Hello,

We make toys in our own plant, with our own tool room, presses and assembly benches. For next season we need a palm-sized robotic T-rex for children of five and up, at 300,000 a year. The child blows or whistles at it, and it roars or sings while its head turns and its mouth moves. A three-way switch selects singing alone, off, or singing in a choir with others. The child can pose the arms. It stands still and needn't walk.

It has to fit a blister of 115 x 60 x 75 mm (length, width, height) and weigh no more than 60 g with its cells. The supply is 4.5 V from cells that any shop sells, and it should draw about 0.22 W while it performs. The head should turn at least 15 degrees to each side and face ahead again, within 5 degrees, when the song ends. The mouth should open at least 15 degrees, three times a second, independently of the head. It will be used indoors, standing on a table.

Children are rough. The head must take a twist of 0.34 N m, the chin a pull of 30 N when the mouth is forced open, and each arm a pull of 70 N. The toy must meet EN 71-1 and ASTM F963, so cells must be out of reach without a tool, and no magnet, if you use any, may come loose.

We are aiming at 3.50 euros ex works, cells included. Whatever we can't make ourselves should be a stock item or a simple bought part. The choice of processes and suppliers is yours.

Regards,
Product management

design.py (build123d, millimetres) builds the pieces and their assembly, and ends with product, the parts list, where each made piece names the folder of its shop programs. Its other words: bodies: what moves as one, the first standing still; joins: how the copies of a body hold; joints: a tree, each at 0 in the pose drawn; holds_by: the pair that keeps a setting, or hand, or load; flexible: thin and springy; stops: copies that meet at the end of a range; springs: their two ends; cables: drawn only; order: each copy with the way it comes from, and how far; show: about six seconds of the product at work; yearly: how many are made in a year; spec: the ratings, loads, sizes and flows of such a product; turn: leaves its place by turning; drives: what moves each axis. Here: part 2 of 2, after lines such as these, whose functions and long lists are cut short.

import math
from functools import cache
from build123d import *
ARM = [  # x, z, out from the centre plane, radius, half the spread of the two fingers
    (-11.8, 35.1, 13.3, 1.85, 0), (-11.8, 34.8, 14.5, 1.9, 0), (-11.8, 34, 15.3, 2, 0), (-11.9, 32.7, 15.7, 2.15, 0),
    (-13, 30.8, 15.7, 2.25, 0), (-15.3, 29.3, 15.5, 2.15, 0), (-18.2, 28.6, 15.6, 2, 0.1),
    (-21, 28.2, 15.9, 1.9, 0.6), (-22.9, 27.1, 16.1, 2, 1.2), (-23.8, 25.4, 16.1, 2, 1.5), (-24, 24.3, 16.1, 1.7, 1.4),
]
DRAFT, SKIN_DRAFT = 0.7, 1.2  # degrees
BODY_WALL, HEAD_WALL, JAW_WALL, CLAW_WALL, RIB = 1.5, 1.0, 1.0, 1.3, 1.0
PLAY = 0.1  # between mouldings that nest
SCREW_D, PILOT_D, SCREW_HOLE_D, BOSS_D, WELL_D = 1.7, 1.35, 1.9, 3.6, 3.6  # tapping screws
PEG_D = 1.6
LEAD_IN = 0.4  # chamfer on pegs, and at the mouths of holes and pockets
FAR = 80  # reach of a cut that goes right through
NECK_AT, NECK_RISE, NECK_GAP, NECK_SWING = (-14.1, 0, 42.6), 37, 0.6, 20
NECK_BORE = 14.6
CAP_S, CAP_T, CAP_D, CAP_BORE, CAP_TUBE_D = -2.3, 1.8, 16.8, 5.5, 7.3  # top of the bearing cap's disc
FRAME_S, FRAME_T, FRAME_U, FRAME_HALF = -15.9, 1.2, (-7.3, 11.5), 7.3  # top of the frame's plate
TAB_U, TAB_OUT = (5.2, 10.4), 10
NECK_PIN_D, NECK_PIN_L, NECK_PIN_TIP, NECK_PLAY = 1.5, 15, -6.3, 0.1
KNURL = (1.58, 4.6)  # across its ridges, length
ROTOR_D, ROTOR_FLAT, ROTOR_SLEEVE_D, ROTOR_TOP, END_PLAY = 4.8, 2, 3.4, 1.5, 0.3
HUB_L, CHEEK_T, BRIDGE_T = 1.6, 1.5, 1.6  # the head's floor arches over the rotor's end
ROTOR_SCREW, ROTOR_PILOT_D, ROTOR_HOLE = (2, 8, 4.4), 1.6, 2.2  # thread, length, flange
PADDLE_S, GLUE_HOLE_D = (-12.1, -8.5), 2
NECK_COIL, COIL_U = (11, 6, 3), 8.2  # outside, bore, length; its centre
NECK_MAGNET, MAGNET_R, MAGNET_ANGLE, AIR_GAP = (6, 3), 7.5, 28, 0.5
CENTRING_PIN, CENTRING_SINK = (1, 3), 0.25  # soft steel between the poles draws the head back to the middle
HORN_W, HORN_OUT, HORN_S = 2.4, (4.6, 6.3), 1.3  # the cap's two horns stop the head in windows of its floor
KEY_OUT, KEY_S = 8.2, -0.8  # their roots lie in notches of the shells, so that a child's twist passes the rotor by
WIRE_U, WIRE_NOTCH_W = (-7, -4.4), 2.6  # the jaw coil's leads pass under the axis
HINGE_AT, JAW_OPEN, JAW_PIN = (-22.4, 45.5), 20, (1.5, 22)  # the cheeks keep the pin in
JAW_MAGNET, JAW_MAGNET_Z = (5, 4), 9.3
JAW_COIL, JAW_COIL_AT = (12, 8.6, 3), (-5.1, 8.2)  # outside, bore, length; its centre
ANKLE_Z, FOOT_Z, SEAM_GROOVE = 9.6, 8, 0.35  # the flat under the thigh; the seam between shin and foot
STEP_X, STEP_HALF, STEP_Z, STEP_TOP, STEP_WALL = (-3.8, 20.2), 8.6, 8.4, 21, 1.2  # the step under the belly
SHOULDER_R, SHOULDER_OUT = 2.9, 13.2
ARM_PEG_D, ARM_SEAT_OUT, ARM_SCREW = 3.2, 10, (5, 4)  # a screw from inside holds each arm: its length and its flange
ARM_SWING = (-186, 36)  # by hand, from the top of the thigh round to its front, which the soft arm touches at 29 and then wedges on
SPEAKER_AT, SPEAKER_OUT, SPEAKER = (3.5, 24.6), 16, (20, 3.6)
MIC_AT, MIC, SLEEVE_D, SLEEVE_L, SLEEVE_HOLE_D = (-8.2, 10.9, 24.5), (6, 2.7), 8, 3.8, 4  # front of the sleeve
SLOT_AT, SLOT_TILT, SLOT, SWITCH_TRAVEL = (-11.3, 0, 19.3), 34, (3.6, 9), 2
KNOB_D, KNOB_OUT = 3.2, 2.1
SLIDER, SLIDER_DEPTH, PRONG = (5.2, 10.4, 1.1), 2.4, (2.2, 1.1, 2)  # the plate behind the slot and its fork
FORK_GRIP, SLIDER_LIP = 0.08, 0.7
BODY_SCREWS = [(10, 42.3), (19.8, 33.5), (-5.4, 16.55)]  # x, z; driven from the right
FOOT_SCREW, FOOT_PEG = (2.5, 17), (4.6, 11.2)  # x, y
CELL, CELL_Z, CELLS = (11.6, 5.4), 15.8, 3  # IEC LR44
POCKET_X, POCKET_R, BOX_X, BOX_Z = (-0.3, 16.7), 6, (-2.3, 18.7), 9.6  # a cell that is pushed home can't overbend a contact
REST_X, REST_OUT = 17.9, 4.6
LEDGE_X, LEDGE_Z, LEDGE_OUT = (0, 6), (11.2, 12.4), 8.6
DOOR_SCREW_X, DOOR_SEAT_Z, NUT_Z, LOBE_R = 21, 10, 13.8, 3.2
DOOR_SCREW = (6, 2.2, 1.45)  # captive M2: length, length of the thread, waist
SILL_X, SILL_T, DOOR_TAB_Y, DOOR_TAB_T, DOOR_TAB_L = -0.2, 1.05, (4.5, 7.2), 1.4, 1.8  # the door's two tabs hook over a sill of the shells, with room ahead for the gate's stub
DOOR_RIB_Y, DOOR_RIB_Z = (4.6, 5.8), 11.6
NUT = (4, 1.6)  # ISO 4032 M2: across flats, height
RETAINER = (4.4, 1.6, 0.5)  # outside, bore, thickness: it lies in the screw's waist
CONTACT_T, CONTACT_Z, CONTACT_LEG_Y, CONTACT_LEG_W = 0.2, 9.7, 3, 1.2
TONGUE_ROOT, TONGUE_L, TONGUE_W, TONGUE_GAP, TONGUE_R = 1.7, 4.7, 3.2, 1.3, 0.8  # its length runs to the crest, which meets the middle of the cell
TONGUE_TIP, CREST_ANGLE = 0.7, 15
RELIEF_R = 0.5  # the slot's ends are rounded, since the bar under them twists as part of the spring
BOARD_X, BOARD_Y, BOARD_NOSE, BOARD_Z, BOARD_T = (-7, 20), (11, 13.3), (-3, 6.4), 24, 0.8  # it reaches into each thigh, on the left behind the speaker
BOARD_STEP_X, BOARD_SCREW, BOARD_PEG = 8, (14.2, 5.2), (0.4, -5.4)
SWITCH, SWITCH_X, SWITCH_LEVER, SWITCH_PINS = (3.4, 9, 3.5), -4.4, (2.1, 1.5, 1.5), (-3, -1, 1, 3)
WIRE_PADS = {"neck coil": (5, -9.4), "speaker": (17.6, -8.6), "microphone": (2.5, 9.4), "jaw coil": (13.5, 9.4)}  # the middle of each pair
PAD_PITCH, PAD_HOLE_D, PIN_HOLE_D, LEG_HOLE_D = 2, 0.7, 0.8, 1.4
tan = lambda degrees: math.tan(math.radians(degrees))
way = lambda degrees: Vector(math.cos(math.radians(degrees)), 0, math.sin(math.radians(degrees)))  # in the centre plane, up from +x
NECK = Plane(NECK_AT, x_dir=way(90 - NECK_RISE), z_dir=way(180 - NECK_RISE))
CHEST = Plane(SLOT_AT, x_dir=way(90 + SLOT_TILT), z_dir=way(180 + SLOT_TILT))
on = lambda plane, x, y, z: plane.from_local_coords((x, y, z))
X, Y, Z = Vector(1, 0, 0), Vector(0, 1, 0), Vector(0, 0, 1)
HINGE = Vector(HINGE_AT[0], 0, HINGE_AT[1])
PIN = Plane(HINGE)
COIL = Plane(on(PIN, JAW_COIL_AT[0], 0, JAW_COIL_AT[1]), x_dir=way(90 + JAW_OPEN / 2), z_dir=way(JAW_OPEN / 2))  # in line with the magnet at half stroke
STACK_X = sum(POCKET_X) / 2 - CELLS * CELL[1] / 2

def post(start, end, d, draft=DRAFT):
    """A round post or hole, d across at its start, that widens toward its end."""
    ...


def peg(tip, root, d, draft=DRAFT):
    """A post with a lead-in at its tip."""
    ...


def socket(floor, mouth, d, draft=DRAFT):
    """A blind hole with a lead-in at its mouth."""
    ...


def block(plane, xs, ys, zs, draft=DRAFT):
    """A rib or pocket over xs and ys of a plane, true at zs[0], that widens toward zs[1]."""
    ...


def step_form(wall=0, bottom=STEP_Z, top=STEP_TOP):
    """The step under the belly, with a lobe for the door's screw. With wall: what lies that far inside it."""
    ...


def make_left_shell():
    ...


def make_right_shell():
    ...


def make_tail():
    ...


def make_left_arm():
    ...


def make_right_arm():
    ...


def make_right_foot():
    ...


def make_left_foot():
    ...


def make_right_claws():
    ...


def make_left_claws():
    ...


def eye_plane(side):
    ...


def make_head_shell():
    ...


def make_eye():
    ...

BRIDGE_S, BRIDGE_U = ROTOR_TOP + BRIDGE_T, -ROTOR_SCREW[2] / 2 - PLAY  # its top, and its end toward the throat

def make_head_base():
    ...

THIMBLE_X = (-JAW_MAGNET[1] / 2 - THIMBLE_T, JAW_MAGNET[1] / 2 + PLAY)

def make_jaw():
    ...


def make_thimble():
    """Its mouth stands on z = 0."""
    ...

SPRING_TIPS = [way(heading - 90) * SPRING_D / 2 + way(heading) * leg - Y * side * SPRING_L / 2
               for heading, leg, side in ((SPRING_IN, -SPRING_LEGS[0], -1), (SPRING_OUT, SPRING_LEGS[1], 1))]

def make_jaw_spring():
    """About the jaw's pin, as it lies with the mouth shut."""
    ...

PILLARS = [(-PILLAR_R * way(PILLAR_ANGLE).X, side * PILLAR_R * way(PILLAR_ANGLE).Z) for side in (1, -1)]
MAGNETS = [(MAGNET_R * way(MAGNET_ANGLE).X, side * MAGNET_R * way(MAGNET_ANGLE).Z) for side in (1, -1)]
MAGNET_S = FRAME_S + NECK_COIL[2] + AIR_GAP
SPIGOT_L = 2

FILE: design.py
def make_neck_frame():
    under = FRAME_S - FRAME_T
    with BuildPart() as frame:
        with BuildSketch(Plane.XY.offset(under)):
            with Locations((sum(FRAME_U) / 2, 0)):
                RectangleRounded(FRAME_U[1] - FRAME_U[0], 2 * FRAME_HALF, 3)
            with Locations((sum(TAB_U) / 2, 0)):
                RectangleRounded(TAB_U[1] - TAB_U[0], 2 * TAB_OUT, 1)
        extrude(amount=FRAME_T)
        add(post((0, 0, NECK_PIN_TIP - NECK_PIN_L - RIB), (0, 0, FRAME_S - FRAME_T / 2), BOSS_D))
        with BuildSketch(Plane.XY.offset(FRAME_S)):  # sockets for the pillars
            with Locations(*PILLARS):
                Circle(BOSS_D / 2 + RIB)
                Circle(BOSS_D / 2 + PLAY / 2, mode=Mode.SUBTRACT)
        extrude(amount=0.8)
        add(peg((COIL_U, 0, FRAME_S + SPIGOT_L), (COIL_U, 0, FRAME_S), NECK_COIL[1] - PLAY, 0))  # the coil's spigot, with a pocket for the centring pin
        with BuildSketch(Plane.XY.offset(FRAME_S - CENTRING_SINK)):
            with Locations((COIL_U, 0)):
                Rectangle(CENTRING_PIN[0] + PLAY, CENTRING_PIN[1] + 2 * PLAY)
        extrude(amount=SPIGOT_L + 1, taper=-4, mode=Mode.SUBTRACT)
        add(socket((0, 0, NECK_PIN_TIP - NECK_PIN_L), (0, 0, FRAME_S), NECK_PIN_D - 0.02, 0), mode=Mode.SUBTRACT)
        with Locations(Plane.XY.offset(FRAME_S)), Locations(*PILLARS):
            Hole(SCREW_HOLE_D / 2, FRAME_T)
    return frame.part


def make_bearing_cap():
    under = CAP_S - CAP_T
    with BuildPart() as cap:
        with BuildSketch(Plane.XY.offset(under)):
            Circle(CAP_D / 2)
        extrude(amount=CAP_T)
        with BuildSketch(Plane.XY.offset(CAP_S)):  # pilot in the body's neck
            Circle(NECK_BORE / 2 - PLAY)
            Circle(NECK_BORE / 2 - PLAY - RIB, mode=Mode.SUBTRACT)
        extrude(amount=1.1)
        for side in (1, -1):
            for out, top in ((KEY_OUT, KEY_S), (HORN_OUT[1], HORN_S)):
                add(block(Plane.XY, (-HORN_W / 2, HORN_W / 2), sorted((side * HORN_OUT[0], side * out)), (top, CAP_S - 0.1), 0.3))
        ends = cap.edges().filter_by(lambda edge: abs(edge.center().Y) > KEY_OUT - 0.1 and CAP_S + 0.5 < edge.center().Z < KEY_S - 0.5)
        chamfer(ends, LEAD_IN)
        with BuildSketch(Plane.XY.offset(under)):  # the jaw coil's wires are laid in from the side
            SlotCenterPoint((-CAP_D / 2, 0), (WIRE_U[1] - WIRE_NOTCH_W / 2, 0), WIRE_NOTCH_W)
        extrude(amount=-under, taper=-0.5, mode=Mode.SUBTRACT)
        add(post((0, 0, PADDLE_S[1] + END_PLAY), (0, 0, under), CAP_TUBE_D))  # keeps the rotor on its pin
        add([peg((u, y, FRAME_S), (u, y, under), BOSS_D) for u, y in PILLARS])
        add(post((0, 0, PADDLE_S[1]), (0, 0, 0), CAP_BORE), mode=Mode.SUBTRACT)
        add([post((u, y, FRAME_S), (u, y, FRAME_S + 5.5), PILOT_D, 0) for u, y in PILLARS], mode=Mode.SUBTRACT)
    return cap.part


def make_neck_rotor():
    low, high = PADDLE_S
    with BuildPart() as rotor:
        with BuildSketch(Plane.XY.offset(low)):
            Circle(ROTOR_D / 2 + RIB)
            with Locations(*MAGNETS):
                Circle(NECK_MAGNET[0] / 2 + RIB)
            Polygon((0, -2), *MAGNETS[::-1], (0, 2), align=None)
            with Locations(*MAGNETS):
                Circle(GLUE_HOLE_D / 2, mode=Mode.SUBTRACT)
        extrude(amount=high - low)
        fillet(rotor.faces().sort_by(Axis.Z)[-1].edges().filter_by(GeomType.CIRCLE).group_by(SortBy.RADIUS)[-1], RIB)  # clears the shells at full swing
        add(post((0, 0, FRAME_S + END_PLAY), (0, 0, low), ROTOR_SLEEVE_D))
        add(post((0, 0, ROTOR_TOP), (0, 0, high), ROTOR_D, 0.5))
        flats = block(Plane.XY, (-ROTOR_D, ROTOR_FLAT), (-ROTOR_FLAT, ROTOR_FLAT), (ROTOR_TOP, -HUB_L - 1), 0.5)  # three flats for the head
        add(post((0, 0, ROTOR_TOP), (0, 0, -HUB_L - 0.4), ROTOR_D + 1, 0) - flats, mode=Mode.SUBTRACT)
        chamfer(rotor.faces().sort_by(Axis.Z)[-1].edges(), LEAD_IN - 0.15)
        add(socket((0, 0, NECK_PIN_TIP), (0, 0, FRAME_S + END_PLAY), NECK_PIN_D + NECK_PLAY, 0), mode=Mode.SUBTRACT)
        add(post((0, 0, ROTOR_TOP), (0, 0, NECK_PIN_TIP + 0.9), ROTOR_PILOT_D, 0), mode=Mode.SUBTRACT)
        add([post((u, y, low), (u, y, MAGNET_S + NECK_MAGNET[1]), NECK_MAGNET[0] - 0.1, 0) for u, y in MAGNETS], mode=Mode.SUBTRACT)
    return rotor.part


# ---- Battery box, door and contacts ----
LUG_Z = DOOR_SEAT_Z + 0.9 + RETAINER[2]
CONTACTS = [Plane((x, 0, CONTACT_Z), x_dir=(0, side, 0), z_dir=(side, 0, 0)) for x, side in zip(POCKET_X, (1, -1))]  # minus, plus
LEGS = [on(plane, CONTACT_LEG_Y, 0, CONTACT_T / 2) for plane in CONTACTS]
LEG_TOP = BOARD_Z + BOARD_T + 0.7 - CONTACT_Z


def vault(r, xs):
    """A round roof over the cells' axis on walls with draft, true at the roof's crown and longer toward the rim."""
    drop = CELL_Z - STEP_Z
    with BuildPart() as form:
        with BuildSketch(Plane.YZ.offset(xs[0] - 1)):
            with BuildLine():
                roof = CenterArc((0, CELL_Z), r, DRAFT, 180 - 2 * DRAFT)
                Polyline(roof @ 1, (-r - drop * tan(DRAFT), STEP_Z), (r + drop * tan(DRAFT), STEP_Z), roof @ 0)
            make_face()
        extrude(amount=xs[1] - xs[0] + 2)
        add(block(Plane.XY, xs, (-FAR, FAR), (CELL_Z + r + 0.01, 0)), mode=Mode.INTERSECT)
    return form.part


def make_battery_box():
    half = STEP_HALF - STEP_WALL - PLAY - (CELL_Z - BOX_Z) * tan(DRAFT) - 0.05
    with BuildPart() as box:
        add(vault(half, BOX_X))
        add([post((*at, BOARD_Z), (*at, CELL_Z), BOSS_D) & block(Plane.XY, (-FAR, FAR), (-half + 0.12, half - 0.12), (BOARD_Z, CELL_Z)) for at in (BOARD_SCREW, BOARD_PEG)])
        add(peg((*BOARD_PEG, BOARD_Z + 1.4), (*BOARD_PEG, BOARD_Z), PEG_D, 0))
        with BuildSketch(Plane.XY.offset(LEDGE_Z[0])):
            with Locations((sum(LEDGE_X) / 2, 0)):
                RectangleRounded(LEDGE_X[1] - LEDGE_X[0], 2 * LEDGE_OUT, 0.6)
        extrude(amount=LEDGE_Z[1] - LEDGE_Z[0])
        with BuildSketch(Plane.XY.offset(LUG_Z)):  # the lug for the door's nut
            with Locations((DOOR_SCREW_X - 2, 0)):
                SlotCenterToCenter(4, 2 * LOBE_R)
        extrude(amount=NUT_Z + NUT[1] - LUG_Z, taper=DRAFT)
        split(bisect_by=Plane.XY.offset(BOX_Z))
        add(vault(POCKET_R, POCKET_X), mode=Mode.SUBTRACT)
        with BuildSketch(Plane.XY.offset(NUT_Z)):
            with Locations((DOOR_SCREW_X, 0)):
                RegularPolygon((NUT[0] + PLAY) / 2, 6, major_radius=False, rotation=30)
        extrude(amount=2, mode=Mode.SUBTRACT)
        add(post((DOOR_SCREW_X, 0, BOX_Z), (DOOR_SCREW_X, 0, NUT_Z), 2.4, 0), mode=Mode.SUBTRACT)
        add(post((*BOARD_SCREW, BOARD_Z), (*BOARD_SCREW, CELL_Z), PILOT_D, 0), mode=Mode.SUBTRACT)
        for side in (1, -1):  # for the shells' shelves
            add(block(Plane.XY, (REST_X - 2 * PLAY, STEP_X[1]), sorted((side * (REST_OUT - 2 * PLAY), side * STEP_HALF)), (LEDGE_Z[0], STEP_Z)), mode=Mode.SUBTRACT)
            add(block(Plane.XY, (STEP_X[0], SILL_X + 5), sorted((side * (DOOR_TAB_Y[0] - 2 * PLAY), side * STEP_HALF)), (LEDGE_Z[0], STEP_Z)), mode=Mode.SUBTRACT)  # for the door's tabs
        add(block(Plane.XY, (DOOR_SCREW_X - LOBE_R + 0.03, STEP_X[1]), (-LOBE_R, LOBE_R), (LUG_Z, STEP_Z)), mode=Mode.SUBTRACT)  # for the door's boss
        for plane in CONTACTS:  # for the contacts' legs
            up = Plane(on(plane, CONTACT_LEG_Y, 0, 0), x_dir=plane.z_dir, z_dir=(0, 0, 1))
            add(block(up, (0.02, 1.2), (-CONTACT_LEG_W / 2 - 0.15, CONTACT_LEG_W / 2 + 0.15), (BOARD_Z - CONTACT_Z - 1, CELL_Z - CONTACT_Z + 2)), mode=Mode.SUBTRACT)
    return box.part


DOOR_HINGE = (SILL_X + PLAY, 0, STEP_Z)


def make_battery_door():
    x, tab_z = DOOR_HINGE[0], STEP_Z + SILL_T + PLAY
    with BuildPart() as door:
        add(step_form(STEP_WALL + PLAY, top=BOX_Z))
        split(bisect_by=Plane.YZ.offset(x))
        for side in (1, -1):
            add(block(Plane.XY, (SILL_X - DOOR_TAB_L, x + 2), sorted(side * y for y in DOOR_TAB_Y), (tab_z, tab_z + DOOR_TAB_T), 0))
            add(block(Plane.XY, (x + 1.5, STACK_X + CELLS * CELL[1] - 0.6), sorted(side * y for y in DOOR_RIB_Y), (BOX_Z, DOOR_RIB_Z), -DRAFT))  # stiffens it beside the cells
            add(block(Plane.XY, (STACK_X + 1, STACK_X + CELLS * CELL[1] - 1), sorted((side * 2, side * (2 + RIB))), (BOX_Z, BOX_Z + 0.6), 0))  # under the cells
        chamfer(door.edges().filter_by(Axis.Y).group_by(Axis.X)[0].group_by(Axis.Z)[-1], LEAD_IN)
        add(post((DOOR_SCREW_X, 0, BOX_Z), (DOOR_SCREW_X, 0, LUG_Z), 2 * (LOBE_R - PLAY), 0))
        add(post((DOOR_SCREW_X, 0, LUG_Z - RETAINER[2]), (DOOR_SCREW_X, 0, LUG_Z), RETAINER[0] - 0.08, 0), mode=Mode.SUBTRACT)
        with Locations(Plane((DOOR_SCREW_X, 0, STEP_Z), z_dir=(0, 0, -1))):
            CounterBoreHole(1.1, 2.2, DOOR_SEAT_Z - STEP_Z)
    return door.part


def contact_outline():
    """The flat plate, with its corners cut away over the door's tabs, a barb on each side and the leg that goes into the board."""
    side, barb, eaves, crown = POCKET_R - 0.15, POCKET_R + 0.07, CELL_Z - CONTACT_Z + 1, CELL_Z - CONTACT_Z + 4.5
    left, right, foot, corner = CONTACT_LEG_Y - CONTACT_LEG_W / 2, CONTACT_LEG_Y + CONTACT_LEG_W / 2, DOOR_TAB_Y[0] - 0.3, LUG_Z - CONTACT_Z + 0.2
    edge = [(foot, 0), (foot, corner), (side, corner), (side, 3.2), (barb, 3.2), (side, 4.7), (side - 0.1, eaves)]
    return [*edge, (right, crown), (right, LEG_TOP), (left, LEG_TOP), (left, crown), (-right, crown), *((-x, y) for x, y in edge[::-1])]


def tongue_slot():
    """The cut that frees the tongue."""
    inner, outer, tip = TONGUE_W / 2, TONGUE_W / 2 + TONGUE_GAP, TONGUE_ROOT + TONGUE_L + TONGUE_TIP
    half = [(inner, tip), (inner, TONGUE_ROOT - RELIEF_R), (outer, TONGUE_ROOT - RELIEF_R), (outer, tip + TONGUE_GAP)]
    return [*half, *((-x, y) for x, y in half[::-1])]


TONGUE_FREE = 12  # degrees that the tongue stands further out without cells: it presses with 2.2 N on the tallest and 0.75 N on the shortest
TONGUE_ANGLE = math.degrees(math.asin((STACK_X - POCKET_X[0] - CONTACT_T) / (TONGUE_L - 0.08)))
tongue_bend = lambda angle: math.radians(angle) * (TONGUE_R + CONTACT_T / 2)


def make_battery_contact():
    r, crest = TONGUE_R + CONTACT_T / 2, tongue_bend(CREST_ANGLE)
    with BuildPart() as contact:
        with BuildSketch() as plate:
            Polygon(*contact_outline(), align=None)
            Polygon(*tongue_slot(), align=None, mode=Mode.SUBTRACT)
            fillet(plate.vertices(Select.LAST).group_by(Axis.Y)[0], RELIEF_R)
            with Locations((0, TONGUE_ROOT)):
                Rectangle(TONGUE_W, TONGUE_L + TONGUE_TIP, align=(Align.CENTER, Align.MIN), mode=Mode.SUBTRACT)
        extrude(amount=CONTACT_T)
        with BuildSketch(Plane.YZ):
            with BuildLine():
                root = JernArc((TONGUE_ROOT, CONTACT_T / 2), (1, 0), r, TONGUE_ANGLE)
                arm = PolarLine(root @ 1, TONGUE_L - tongue_bend(TONGUE_ANGLE) - crest / 2, TONGUE_ANGLE)
                top = JernArc(arm @ 1, arm % 1, r, -CREST_ANGLE)
                PolarLine(top @ 1, TONGUE_TIP - crest / 2, TONGUE_ANGLE - CREST_ANGLE)
            trace(line_width=CONTACT_T)
        extrude(amount=TONGUE_W / 2, both=True)
    return contact.part


# ---- Switch, board and microphone ----
def make_slider():
    """In the chest's frame."""
    high, long, thick = SLIDER
    with BuildPart() as slider:
        add(post((0, 0, KNOB_OUT), (0, 0, -SLIDER_DEPTH), KNOB_D - 0.1))
        fillet(slider.edges().sort_by(Axis.Z)[-1], 1.2)
        with BuildSketch(Plane.XY.offset(-SLIDER_DEPTH)):
            RectangleRounded(high, long, 0.5)
        extrude(amount=-thick)
        with BuildSketch(Plane.XY.offset(-SLIDER_DEPTH - thick)):  # the fork grips the switch's lever, so that the slider stays on the board
            with Locations((0.6, 0)), GridLocations(0, SWITCH_LEVER[1] - FORK_GRIP + PRONG[1], 1, 2):
                Rectangle(*PRONG[:2])
        extrude(amount=-PRONG[2])
        chamfer(slider.edges().filter_by(Axis.X).group_by(Axis.Z)[0].sort_by(Axis.Y)[1:3], LEAD_IN)
    return slider.part


def board_outline():
    (x0, x1), (x, nose), (half, thigh) = BOARD_X, BOARD_NOSE, BOARD_Y
    step = thigh - half
    with BuildSketch() as outline:
        left = (x, -half), (BOARD_STEP_X, -half), (BOARD_STEP_X + step, -thigh), (x1 - step - 1, -thigh), (x1, 1 - half)
        right = (x1, half), (BOARD_STEP_X + 2 * step, half), (BOARD_STEP_X + step, thigh), (x, thigh)
        Polygon((x0, -nose), (x, -nose), *left, *right, (x, nose), (x0, nose), align=None)
        fillet(outline.vertices(), 1)
    return outline.sketch


def wire_pads(name):
    x, y = WIRE_PADS[name]
    return [(x - PAD_PITCH / 2, y), (x + PAD_PITCH / 2, y)]


def make_circuit_board():
    holes = [(SCREW_HOLE_D, [BOARD_SCREW]), (PEG_D + 2 * PLAY, [BOARD_PEG]), (LEG_HOLE_D, [(leg.X, leg.Y) for leg in LEGS]),
             (PIN_HOLE_D, [(SWITCH_X, y) for y in SWITCH_PINS]), (PAD_HOLE_D, [pad for name in WIRE_PADS for pad in wire_pads(name)])]
    with BuildPart() as board:
        with BuildSketch():
            add(board_outline())
            for d, places in holes:
                with Locations(*places):
                    Circle(d / 2, mode=Mode.SUBTRACT)
        extrude(amount=BOARD_T)
    return board.part


def make_microphone_sleeve():
    with BuildPart() as sleeve:
        Cylinder(SLEEVE_D / 2, SLEEVE_L, align=(Align.CENTER, Align.CENTER, Align.MIN))
        with Locations((0, 0, SLEEVE_L)):
            CounterBoreHole(SLEEVE_HOLE_D / 2, MIC[0] / 2 - 0.05, MIC[1])
    return sleeve.part


# ---- Bought parts ----
def turned(*profile):
    with BuildPart() as part:
        with BuildSketch(Plane.XZ):
            Polygon(*profile, align=None)
        revolve(axis=Axis.Z)
    return part.part


def recessed(screw, top, span):
    """A screw with its cross recess."""
    with BuildPart() as part:
        add(screw)
        for angle in (0, 90):
            with BuildSketch(Plane.XZ.rotated((0, 0, angle))):
                Polygon((-span / 2, top), (-0.2, top - 0.9), (0.2, top - 0.9), (span / 2, top), align=None)
            extrude(amount=0.2, both=True, mode=Mode.SUBTRACT)
    return part.part


def make_tapping_screw(long=6):
    return recessed(turned((0, -long), (0.15, -long), (SCREW_D / 2, 1.36 - long), (SCREW_D / 2, 0), (1.6, 0), (1.6, 0.82), (1.1, 1.41), (0, 1.41)), 1.41, 1.8)


def make_short_screw():
    return make_tapping_screw(5)


def washer_head_screw(d, long, flange):
    head = [(flange / 2, 0), (flange / 2, 0.4), (0.88 * d, 0.4), (0.65 * d, 0.7 * d), (0, 0.7 * d)]
    return recessed(turned((0, -long), (0.15, -long), (d / 2, 1 - long), (d / 2, 0), *head), 0.7 * d, d + 0.1)


def make_arm_screw():
    return washer_head_screw(SCREW_D, *ARM_SCREW)


def make_rotor_screw():
    return washer_head_screw(*ROTOR_SCREW)


def make_door_screw():
    long, thread, waist = DOOR_SCREW
    shank = [(0, -long), (0.76, -long), (1, 0.24 - long), (1, thread - long), (waist / 2, thread - long), (waist / 2, 0)]
    return recessed(turned(*shank, (2, 0), (2, 0.72), (1.2, 1.6), (0, 1.6)), 1.6, 2.1)


def make_door_nut():
    with BuildPart() as nut:
        with BuildSketch():
            RegularPolygon(NUT[0] / 2, 6, major_radius=False)
        extrude(amount=NUT[1])
        add(turned((1, 0), (2, 0), (2.4, 0.32), (2.4, 1.28), (2, 1.6), (1, 1.6)), mode=Mode.INTERSECT)
    return nut.part


def ring(d, bore, long):
    return turned((bore / 2, 0), (d / 2, 0), (d / 2, long), (bore / 2, long))


def rod(d, long, edge):
    return turned((0, 0), (d / 2 - edge, 0), (d / 2, edge), (d / 2, long - edge), (d / 2 - edge, long), (0, long))


def make_retainer():
    return ring(*RETAINER)


def make_neck_coil():
    return ring(*NECK_COIL)


def make_jaw_coil():
    return ring(*JAW_COIL)


def make_neck_pin():
    with BuildPart() as pin:
        add(rod(NECK_PIN_D, NECK_PIN_L, 0.15))
        with BuildSketch(Plane.XY.offset(0.3)):
            with PolarLocations(KNURL[0] / 2 - 0.1, 12):
                RegularPolygon(0.1, 4)
        extrude(amount=KNURL[1])
    return pin.part


def make_centring_pin():
    return rod(*CENTRING_PIN, 0.1)


def make_jaw_pin():
    return rod(*JAW_PIN, 0.3)


def make_neck_magnet():
    return rod(*NECK_MAGNET, 0.18)


def make_jaw_magnet():
    return rod(*JAW_MAGNET, 0.18)


def make_cell():
    """The minus cap stands on z = 0."""
    r, long = CELL[0] / 2, CELL[1]
    return turned((0, 0), (r - 1.3, 0), (r - 1.1, 0.3), (r - 0.4, 0.3), (r, 0.8), (r, long - 0.2), (r - 0.2, long), (0, long))


def make_speaker():
    """Its film faces z = 0."""
    r, long = SPEAKER[0] / 2, SPEAKER[1]
    return turned((0, 0.2), (3, 0.4), (4.5, 0.9), (r - 1, 0.3), (r - 1, 0), (r, 0), (r, 1.5), (r - 1.5, 1.5), (r - 3, 2.2), (5, 2.2), (5, long), (0, long))


def make_microphone():
    return rod(*MIC, 0.2)


def make_switch():
    """Its pins stand up from z = 0."""
    deep, long, high = SWITCH
    with BuildPart() as switch:
        Box(deep, long, high, align=(Align.CENTER, Align.CENTER, Align.MAX))
        with Locations((-deep / 2, 0, -high / 2)):
            Box(2, SWITCH_LEVER[1] + 2 * SWITCH_TRAVEL, SWITCH_LEVER[2] + 0.1, mode=Mode.SUBTRACT)
        with BuildSketch():
            with Locations(*((0, y) for y in SWITCH_PINS)):
                Rectangle(0.3, 0.6)
        extrude(amount=BOARD_T + 0.7)
    return switch.part


def make_switch_lever():
    out, wide, high = SWITCH_LEVER
    with BuildPart() as lever:
        with Locations((-SWITCH[0] / 2 - out, 0, -SWITCH[2] / 2)):
            Box(out + 0.95, wide, high, align=(Align.MIN, Align.CENTER, Align.CENTER))
    return lever.part


# ---- Assembly ----
facing = lambda at, axis: Location(Plane(at, z_dir=axis))
in_neck = lambda u, y, s, axis=(0, 0, 1): Location(NECK) * facing((u, y, s), axis)
MIC_BACK = Vector(MIC_AT) + X * SLEEVE_L

if __name__ == "__main__":
    screw, arm_screw, eye, cell, contact, magnet = make_tapping_screw(), make_arm_screw(), make_eye(), make_cell(), make_battery_contact(), make_neck_magnet()
    assembly = Compound(children=[
        Location() * make_left_shell(),  # Left shell-1
        Location() * make_right_shell(),  # Right shell-1
        *[facing((x, BODY_WALL, z), Y) * screw for x, z in BODY_SCREWS],  # Shell screw
        Location() * make_tail(),  # Tail-1
        Location() * make_left_arm(),  # Left arm-1
        Location() * make_right_arm(),  # Right arm-1
        *[facing((ARM[0][0], side * (ARM_SEAT_OUT - PLAY), ARM[0][1]), -side * Y) * arm_screw for side in (-1, 1)],  # Arm screw
        Location() * make_left_foot(),  # Left foot-1
        Location() * make_right_foot(),  # Right foot-1
        Location() * make_left_claws(),  # Left claws-1
        Location() * make_right_claws(),  # Right claws-1
        *[facing((FOOT_SCREW[0], side * FOOT_SCREW[1], FOOT_Z - BODY_WALL), -Z) * screw for side in (-1, 1)],  # Foot screw
        Location() * make_battery_box(),  # Battery box-1
        *[Location(plane) * contact for plane in CONTACTS],  # Battery contact
        *[facing((STACK_X + k * CELL[1], 0, CELL_Z), X) * cell for k in range(CELLS)],  # Cell
        Location() * make_battery_door(),  # Battery door-1
        facing((DOOR_SCREW_X, 0, DOOR_SEAT_Z), -Z) * make_door_screw(),  # Door screw-1
        Location((DOOR_SCREW_X, 0, LUG_Z - RETAINER[2])) * make_retainer(),  # Retaining washer-1
        Location((DOOR_SCREW_X, 0, NUT_Z), (0, 0, 30)) * make_door_nut(),  # Door nut-1
        Location((0, 0, BOARD_Z)) * make_circuit_board(),  # Circuit board-1
        Location((*BOARD_SCREW, BOARD_Z + BOARD_T)) * make_short_screw(),  # Board screw-1
        Location((SWITCH_X, 0, BOARD_Z)) * make_switch(),  # Switch-1
        Location((SWITCH_X, 0, BOARD_Z)) * make_switch_lever(),  # Switch lever-1
        Location(CHEST) * make_slider(),  # Slider-1
        facing((SPEAKER_AT[0], -SPEAKER_OUT, SPEAKER_AT[1]), Y) * make_speaker(),  # Speaker-1
        facing(MIC_AT, X) * make_microphone_sleeve(),  # Microphone sleeve-1
        facing(MIC_BACK, -X) * make_microphone(),  # Microphone-1
        Location(NECK) * make_neck_frame(),  # Neck frame-1
        Location(NECK) * make_bearing_cap(),  # Bearing cap-1
        *[in_neck(u, y, FRAME_S - FRAME_T, -Z) * screw for u, y in PILLARS],  # Cap screw
        in_neck(0, 0, NECK_PIN_TIP - NECK_PIN_L) * make_neck_pin(),  # Neck pin-1
        in_neck(COIL_U, -CENTRING_PIN[1] / 2, FRAME_S - CENTRING_SINK + CENTRING_PIN[0] / 2, Y) * make_centring_pin(),  # Centring pin-1
        in_neck(COIL_U, 0, FRAME_S) * make_neck_coil(),  # Neck coil-1
        Location(NECK) * make_neck_rotor(),  # Neck rotor-1
        *[in_neck(u, y, MAGNET_S) * magnet for u, y in MAGNETS],  # Neck magnet
        Location() * make_head_base(),  # Head base-1
        in_neck(0, 0, BRIDGE_S) * make_rotor_screw(),  # Rotor screw-1
        Location() * make_head_shell(),  # Head shell-1
        *[Location(eye_plane(side)) * eye for side in (-1, 1)],  # Eye
        Location(COIL.offset(-JAW_COIL[2] / 2)) * make_jaw_coil(),  # Jaw coil-1
        facing(HINGE - Y * JAW_PIN[1] / 2, Y) * make_jaw_pin(),  # Jaw pin-1
        Location() * make_jaw(),  # Jaw-1
        facing(on(PIN, THIMBLE_X[1], 0, JAW_MAGNET_Z), -X) * make_thimble(),  # Magnet thimble-1
        facing(on(PIN, JAW_MAGNET[1] / 2, 0, JAW_MAGNET_Z), -X) * make_jaw_magnet(),  # Jaw magnet-1
        Location(HINGE) * make_jaw_spring(),  # Jaw spring-1
    ])


def lead(d, colour, pad, *way_on):
    """A wire from its pad on the board; each further point is (body, place, heading)."""
    start = ("body", (*pad, BOARD_Z + BOARD_T), Z)
    return {"d": d, "finish": f"{colour} plastic", "through": [[body, list(at), list(heading)] for body, at, heading in (start, *way_on)]}


def leads():
    """Each pair has a service loop, so that it is soldered to the board on the bench and its part is laid in afterward."""
    axis, up, out = NECK.z_dir, NECK.x_dir, []
    for k, (side, colour) in enumerate(((-1, "red"), (1, "blue"))):
        pad, a = {name: wire_pads(name)[k] for name in WIRE_PADS}, side * 0.3
        loop = lambda *points: [("body", Vector(at) + (a, a, a), heading) for at, heading in points]
        out.append(lead(0.5, colour, pad["speaker"], *loop(((16, -2, 29), Y), ((13.5, 4, 34), Z), ((12, -3, 37.5), -Y), ((10, -9.5, 33), -Y - Z)),
                        ("body", (SPEAKER_AT[0] + 4.2 + side * 0.7, 2.2 - SPEAKER_OUT, SPEAKER_AT[1] + 4.2 - side * 0.7), -Y)))
        out.append(lead(0.5, colour, pad["microphone"], *loop(((7, 14, 31), X), ((14, 14.5, 24), -Z), ((7, 13, 16.5), -X)), ("body", MIC_BACK + (0, side * 0.9, -2), Z / 3 - X)))
        s, corner = FRAME_S + NECK_COIL[2] / 2 - side * 0.5, NECK_COIL[0] / 2 * way(45).X
        out.append(lead(0.5, colour, pad["neck coil"], *loop(((6, -3, 28), Y), ((10, 2, 30), X + Z / 2), ((9.5, -5.5, 32.5), -Y - X)),
                        ("body", on(NECK, 0.5 + a, -9.5 + a, -17), axis), ("body", on(NECK, COIL_U - corner, -corner, s), up + Y)))
        a, u = side * 0.2, sum(WIRE_U) / 2
        out.append(lead(0.3, colour, pad["jaw coil"], *loop(((13, 10.5, 33), Z - X), ((5, 9.5, 29), -X), ((-4, 8, 30.4), -X)),
                        ("body", on(NECK, -7.8 + a, 6, -9.5), axis - Y), ("body", on(NECK, -7.6 + a, 1.5 + a, -6.8), axis + up / 2 - Y),
                        ("body", on(NECK, u, a, CAP_S - CAP_T / 2), axis), ("head", on(NECK, u, a, RIB), axis),
                        ("head", on(PIN, -1.6, a, -1.9), Z - X), ("head", on(COIL, -JAW_COIL[0] / 2, a, 0.6), Z)))
    return out


def made(name, material, finish, **more):
    return {name: {"folder": name.lower().replace(" ", "_"), "material": material, "finish": finish, **more}}


def put(copies, source, travel):
    return {"put": copies if isinstance(copies, list) else [copies], "from": list(source), "travel": travel}


def group(name, first, *steps):
    return {"group": name, "steps": [{"put": [first]}, *steps]}


BLACK, SWITCH_NAME = "#222528 plastic", "slide switch SP3T 0.3 A with detents, side lever"
SIDES = {"Left": -1, "Right": 1}
many = lambda name, count: [f"{name}-{k + 1}" for k in range(count)]
ARM_SCREWS = dict(zip(SIDES, many("Arm screw", 2)))

product = {
    "name": "T-rex, a singing robot toy",
    "yearly": 300000,
    "pieces": {
        **made("Left shell", "ABS", BLACK), **made("Right shell", "ABS", BLACK), **made("Tail", "PVC", BLACK),
        **made("Left arm", "TPU", BLACK), **made("Right arm", "TPU", BLACK),  # 95 Shore A
        **made("Left foot", "ABS", BLACK), **made("Right foot", "ABS", BLACK),
        **made("Left claws", "ABS", "#c9c9c6 plastic"), **made("Right claws", "ABS", "#c9c9c6 plastic"),
        **made("Head shell", "ABS", BLACK), **made("Head base", "ABS", BLACK), **made("Eye", "ABS", "#e9a312 plastic"),
        **made("Jaw", "ABS", "#ea8a0c plastic"), **made("Magnet thimble", "ABS", BLACK),
        **made("Jaw spring", "stainless spring steel 301", "stainless steel", flexible=True),
        **made("Neck frame", "ABS", BLACK), **made("Bearing cap", "acetal (POM)", BLACK), **made("Neck rotor", "acetal (POM)", "white plastic"),
        **made("Battery box", "ABS", BLACK), **made("Battery door", "ABS", BLACK),
        **made("Battery contact", "stainless spring steel 301", "nickel", flexible=True),
        **made("Slider", "ABS", BLACK), **made("Circuit board", "FR4", "green"), **made("Microphone sleeve", "silicone", "black rubber"),
        **{name: {"bought": "TAPPING 1.7x6"} for name in ("Shell screw", "Foot screw", "Cap screw")},
        "Board screw": {"bought": "TAPPING 1.7x5"},
        "Rotor screw": {"bought": "washer-head tapping screw 2 x 8, flange 4.4", "material": "cold-heading steel C10C", "finish": "nickel", "grams": 0.24,
                        "threads": [{"male": True, "d": ROTOR_SCREW[0], "pitch": -0.9, "from": [0, 0, 0], "to": [0, 0, -ROTOR_SCREW[1]]}]},
        "Arm screw": {"bought": "washer-head tapping screw 1.7 x 5, flange 4", "material": "cold-heading steel C10C", "finish": "nickel", "grams": 0.13,
                      "threads": [{"male": True, "d": SCREW_D, "pitch": -0.64, "from": [0, 0, 0], "to": [0, 0, -ARM_SCREW[0]]}]},
        "Door screw": {"bought": "captive pan-head screw M2 x 6, waist 1.45, thread 2.2 long", "material": "cold-heading steel C10C", "finish": "nickel", "grams": 0.22,
                       "threads": [{"male": True, "d": 2, "pitch": 0.4, "from": [0, 0, DOOR_SCREW[1] - DOOR_SCREW[0]], "to": [0, 0, -DOOR_SCREW[0]]}]},
        "Door nut": {"bought": "ISO4032 M2"},
        "Retaining washer": {"bought": "polyamide retaining washer for M2, 4.4 x 1.6 x 0.5", "material": "PA6", "finish": "white plastic", "grams": 0.01, "flexible": True},
        "Neck pin": {"bought": "hardened stainless shaft 1.5 x 15 +-0.05, straight knurl at one end", "material": "stainless steel 420", "finish": "stainless steel", "grams": 0.2},
        "Centring pin": {"bought": "ISO2338 1x3"},
        "Jaw pin": {"bought": "hardened stainless shaft 1.5 x 22", "material": "stainless steel 420", "finish": "stainless steel", "grams": 0.3},
        "Neck magnet": {"bought": "MAGNET 6x3"},
        "Jaw magnet": {"bought": "MAGNET 5x4"},
        "Neck coil": {"bought": "air-cored actuator coil 11 x 6 x 3, 1080 turns of 0.07, 130 ohm, 4.5 V", "material": "copper", "finish": "copper", "grams": 1},
        "Jaw coil": {"bought": "air-cored actuator coil 12 x 8.6 x 3, 880 turns of 0.065, 150 ohm, 4.5 V", "material": "copper", "finish": "copper", "grams": 0.85},

        "Cell": {"bought": "alkaline button cell LR44 1.5 V 0.12 Ah", "material": "steel DC01", "finish": "nickel", "grams": 2},
        "Speaker": {"bought": "film speaker 20 x 3.6, 32 ohm 0.25 W", "material": "steel DC01", "finish": "zinc steel", "grams": 2.3},
        "Microphone": {"bought": "electret microphone capsule 6 x 2.7", "material": "aluminium 5052-H32", "finish": "aluminium", "grams": 0.2},
        "Switch": {"bought": SWITCH_NAME, "material": "steel DC01", "finish": "nickel", "grams": 0.35},
        "Switch lever": {"bought": SWITCH_NAME, "material": "acetal (POM)", "finish": "black plastic", "grams": 0.03},
    },
    "bodies": {
        "body": ["Left shell-1"],
        "head": ["Neck rotor-1", *many("Neck magnet", 2), "Head base-1", "Rotor screw-1", "Head shell-1", *many("Eye", 2), "Jaw coil-1", "Jaw pin-1", "Jaw spring-1"],
        "jaw": ["Jaw-1", "Jaw magnet-1", "Magnet thimble-1"],
        "slider": ["Slider-1", "Switch lever-1"],
        **{f"{side.lower()} arm": [f"{side} arm-1", screw] for side, screw in ARM_SCREWS.items()},
    },
    "joins": [
        *([f"{side} claws-1", f"{side} foot-1", "glue"] for side in SIDES),
        *([copy, "Head shell-1", "glue"] for copy in (*many("Eye", 2), "Head base-1")), ["Jaw coil-1", "Head base-1", "glue"],
        ["Jaw magnet-1", "Magnet thimble-1", "glue"], ["Magnet thimble-1", "Jaw-1", "glue"],
        *([copy, "Neck rotor-1", "press"] for copy in many("Neck magnet", 2)),  # epoxy through the hole behind each also rivets it in
        ["Neck pin-1", "Neck frame-1", "press"], ["Centring pin-1", "Neck frame-1", "glue"], ["Neck coil-1", "Neck frame-1", "glue"],
        *([copy, "Circuit board-1", "solder"] for copy in (*many("Battery contact", 2), "Switch-1")),
        ["Retaining washer-1", "Battery door-1", "press"], ["Speaker-1", "Left shell-1", "glue"],
        ["Microphone-1", "Microphone sleeve-1", "press"], ["Microphone sleeve-1", "Right shell-1", "press"],
    ],
    "joints": [  # both pins get a drop of silicone oil: the head then recentres within 3 degrees
        {"name": "neck", "type": "hinge", "on": "body", "moves": "head", "at": list(NECK_AT), "axis": list(NECK.z_dir), "range": [-NECK_SWING, NECK_SWING]},
        {"name": "jaw", "type": "hinge", "on": "head", "moves": "jaw", "at": list(HINGE), "axis": list(-Y), "range": [0, JAW_OPEN]},
        {"name": "switch", "type": "slide", "on": "body", "moves": "slider", "at": list(SLOT_AT), "axis": list(Y), "range": [-SWITCH_TRAVEL, SWITCH_TRAVEL],
         "holds_by": ["Switch-1", "Switch lever-1"]},  # choir, off, solo
        *({"name": f"{side.lower()} shoulder", "type": "hinge", "on": "body", "moves": f"{side.lower()} arm", "at": [ARM[0][0], y * SHOULDER_OUT, ARM[0][1]], "axis": list(-Y),
           "range": list(ARM_SWING), "holds_by": [f"{side} arm-1", f"{side} shell-1"]} for side, y in SIDES.items()),
    ],
    "stops": [
        *({"joint": "neck", "at": side * NECK_SWING, "between": ["Head base-1", "Bearing cap-1"]} for side in (-1, 1)),
        {"joint": "jaw", "at": 0, "between": ["Jaw-1", "Head base-1"]},
        {"joint": "jaw", "at": JAW_OPEN, "between": ["Jaw-1", "Head shell-1"]},
        {"joint": "switch", "at": -SWITCH_TRAVEL, "between": ["Slider-1", "Left shell-1"]},
        {"joint": "switch", "at": SWITCH_TRAVEL, "between": ["Slider-1", "Right shell-1"]},
        *({"joint": f"{side.lower()} shoulder", "at": end, "between": [f"{side} arm-1", f"{side} shell-1"]} for side in SIDES for end in ARM_SWING),
    ],
    "springs": [{"copy": "Jaw spring-1", "from": ["head", list(HINGE + SPRING_TIPS[0])], "to": ["jaw", list(HINGE + SPRING_TIPS[1])]}],
    "drives": [  # each coil acts straight on its magnets; the means over the stroke, rated on tired cells (2.4 V) and peak on new ones (3.1 V), with every load on
        # The neck coil drives both neck magnets, which turn opposite poles to it
        {"joint": "neck", "by": ["Neck coil-1", "Neck magnet-1"], "rated": 0.00025, "peak": 0.00032, "speed": 120},
        {"joint": "jaw", "by": ["Jaw coil-1", "Jaw magnet-1"], "rated": 0.00016, "peak": 0.0002, "speed": 200},
    ],
    # One rail: three LR44 cells, 4.5 V behind 15 ohm. With song and both coils it gives 65 to 90 mA at 3.5 to 3.1 V, and 60 to 85 mA at 2.7 to 2.3 V when the cells are down to 1.2 V.
    # The contacts' legs and the switch, which breaks plus and is the stop control, are soldered in the board.
    # The MOSFETs Q3 and Q4 behind the switch block reversed cells. The cells' own resistance holds a short to about 0.3 A, so there is no fuse.
    # Neck coil, 18 to 27 mA: H-bridge U2, pair from J1. Jaw coil, 15 to 22 mA: Q2 with D2, fine pair from J2 through the neck, glued down in the chute.
    # Speaker, 80 mA at the crests, 0.1 W: speech chip U3 and bridge amplifier U4, pair from J3.
    # Microphone, 0.4 mA: fed by U1 through the filter R7 and C5, amplifier Q1 into U1, pair from J4. A dab of glue relieves each pair at both ends.
    "cables": leads(),
    "order": [
        group("board", "Circuit board-1", put(["Switch-1", "Switch lever-1"], -Z, 8), put("Slider-1", CHEST.z_dir, 8)),
        group("supply", "Battery box-1", put(many("Battery contact", 2), -Z, 20), put("Door nut-1", Z, 12), put("@board", Z, 8), put("Board screw-1", Z, 8)),
        group("rotor", "Neck rotor-1", put(many("Neck magnet", 2), -NECK.z_dir, 6)),
        group("thimble", "Magnet thimble-1", put("Jaw magnet-1", X, 8)),
        group("jaw", "Jaw-1", put("@thimble", Z, 10)),
        group("skull", "Head shell-1", *(put(copy, eye_plane(side).z_dir, 6) for copy, side in (("Eye-1", -1), ("Eye-2", 1)))),
        group("neck", "Neck frame-1", put(["Neck pin-1", "Centring pin-1"], NECK.z_dir, 10), put("Neck coil-1", NECK.z_dir, 14), put("@rotor", NECK.z_dir, 12),
              put("Bearing cap-1", NECK.z_dir, 18), put(many("Cap screw", 2), -NECK.z_dir, 8), put("Head base-1", NECK.z_dir, 8), put("Rotor screw-1", NECK.z_dir, 22),
              {"put": ["@jaw"], "turn": {"at": list(HINGE), "axis": list(-Y), "angle": JAW_OPEN}, "path": [[-9, 0, 0], [0, 0, -25]]},
              {"put": ["Jaw spring-1"], "path": [[-2.5, 0, 2.5], [-10, 0, 2], [0, 0, 12]]},
              put("Jaw pin-1", Y, 25), put("Jaw coil-1", COIL.x_dir, 16), put("@skull", Z, 25)),
        group("microphone", "Microphone sleeve-1", put("Microphone-1", X, 6)),
        group("right side", "Right shell-1", put("Right arm-1", Y, 8), put(ARM_SCREWS["Right"], -Y, 14), put("@microphone", -Y, 20)),
        *(group(f"{side} foot", f"{side} foot-1", put(f"{side} claws-1", -Z, 10)) for side in SIDES),
        group("door", "Battery door-1", put("Retaining washer-1", Z, 6)),
        {"put": ["Left shell-1"]},
        put("Left arm-1", -Y, 8), put(ARM_SCREWS["Left"], Y, 14),
        put("Speaker-1", Y, 24), put("@supply", Y, 20), put("@neck", Y, 20), put("Tail-1", Y, 14), put("@right side", Y, 26), put(many("Shell screw", 3), Y, 28),
        put(["@Left foot", "@Right foot"], -Z, 6), put(many("Foot screw", 2), -Z, 15),
        *(put(copy, -Z, 16) for copy in ("Cell-3", "Cell-2", "Cell-1")),
        {"put": ["@door"], "turn": {"at": list(DOOR_HINGE), "axis": list(Y), "angle": 9}, "path": [list(way(-9) * 2.2), [0, 0, -10]]},
        put("Door screw-1", -Z, 10),
    ],
    "show": [
        {"move": {"switch": -SWITCH_TRAVEL}, "seconds": 0.5},
        {"move": {"jaw": JAW_OPEN}, "seconds": 0.5}, {"move": {"jaw": 0}, "seconds": 0.4},
        {"move": {"neck": NECK_SWING, "jaw": JAW_OPEN}, "seconds": 0.8}, {"move": {"jaw": 0}, "seconds": 0.3}, {"move": {"jaw": JAW_OPEN}, "seconds": 0.3},
        {"move": {"neck": 0, "jaw": 0}, "seconds": 0.5},
        {"move": {"neck": -NECK_SWING, "jaw": JAW_OPEN}, "seconds": 0.6}, {"move": {"jaw": 0}, "seconds": 0.3}, {"move": {"jaw": JAW_OPEN}, "seconds": 0.3},
        {"move": {"neck": 0}, "seconds": 0.6}, {"move": {"jaw": 0}, "seconds": 0.4}, {"move": {"switch": 0}, "seconds": 0.5},
    ],
    "spec": {"grams": 50, "volts": 4.5, "watts": 0.22,
             "loads": [{"joint": "neck", "newton_metres": 0.34}, {"joint": "jaw", "newtons": 30},  # the twist of EN 71-1, and a child who pulls the mouth open
                       *({"on": f"{side} arm-1", "newtons": 70, "way": list(y * Y), "at": [ARM[0][0], y * ARM[1][2], ARM[0][1]]} for side, y in SIDES.items())]},  # the pull of ASTM F963
}
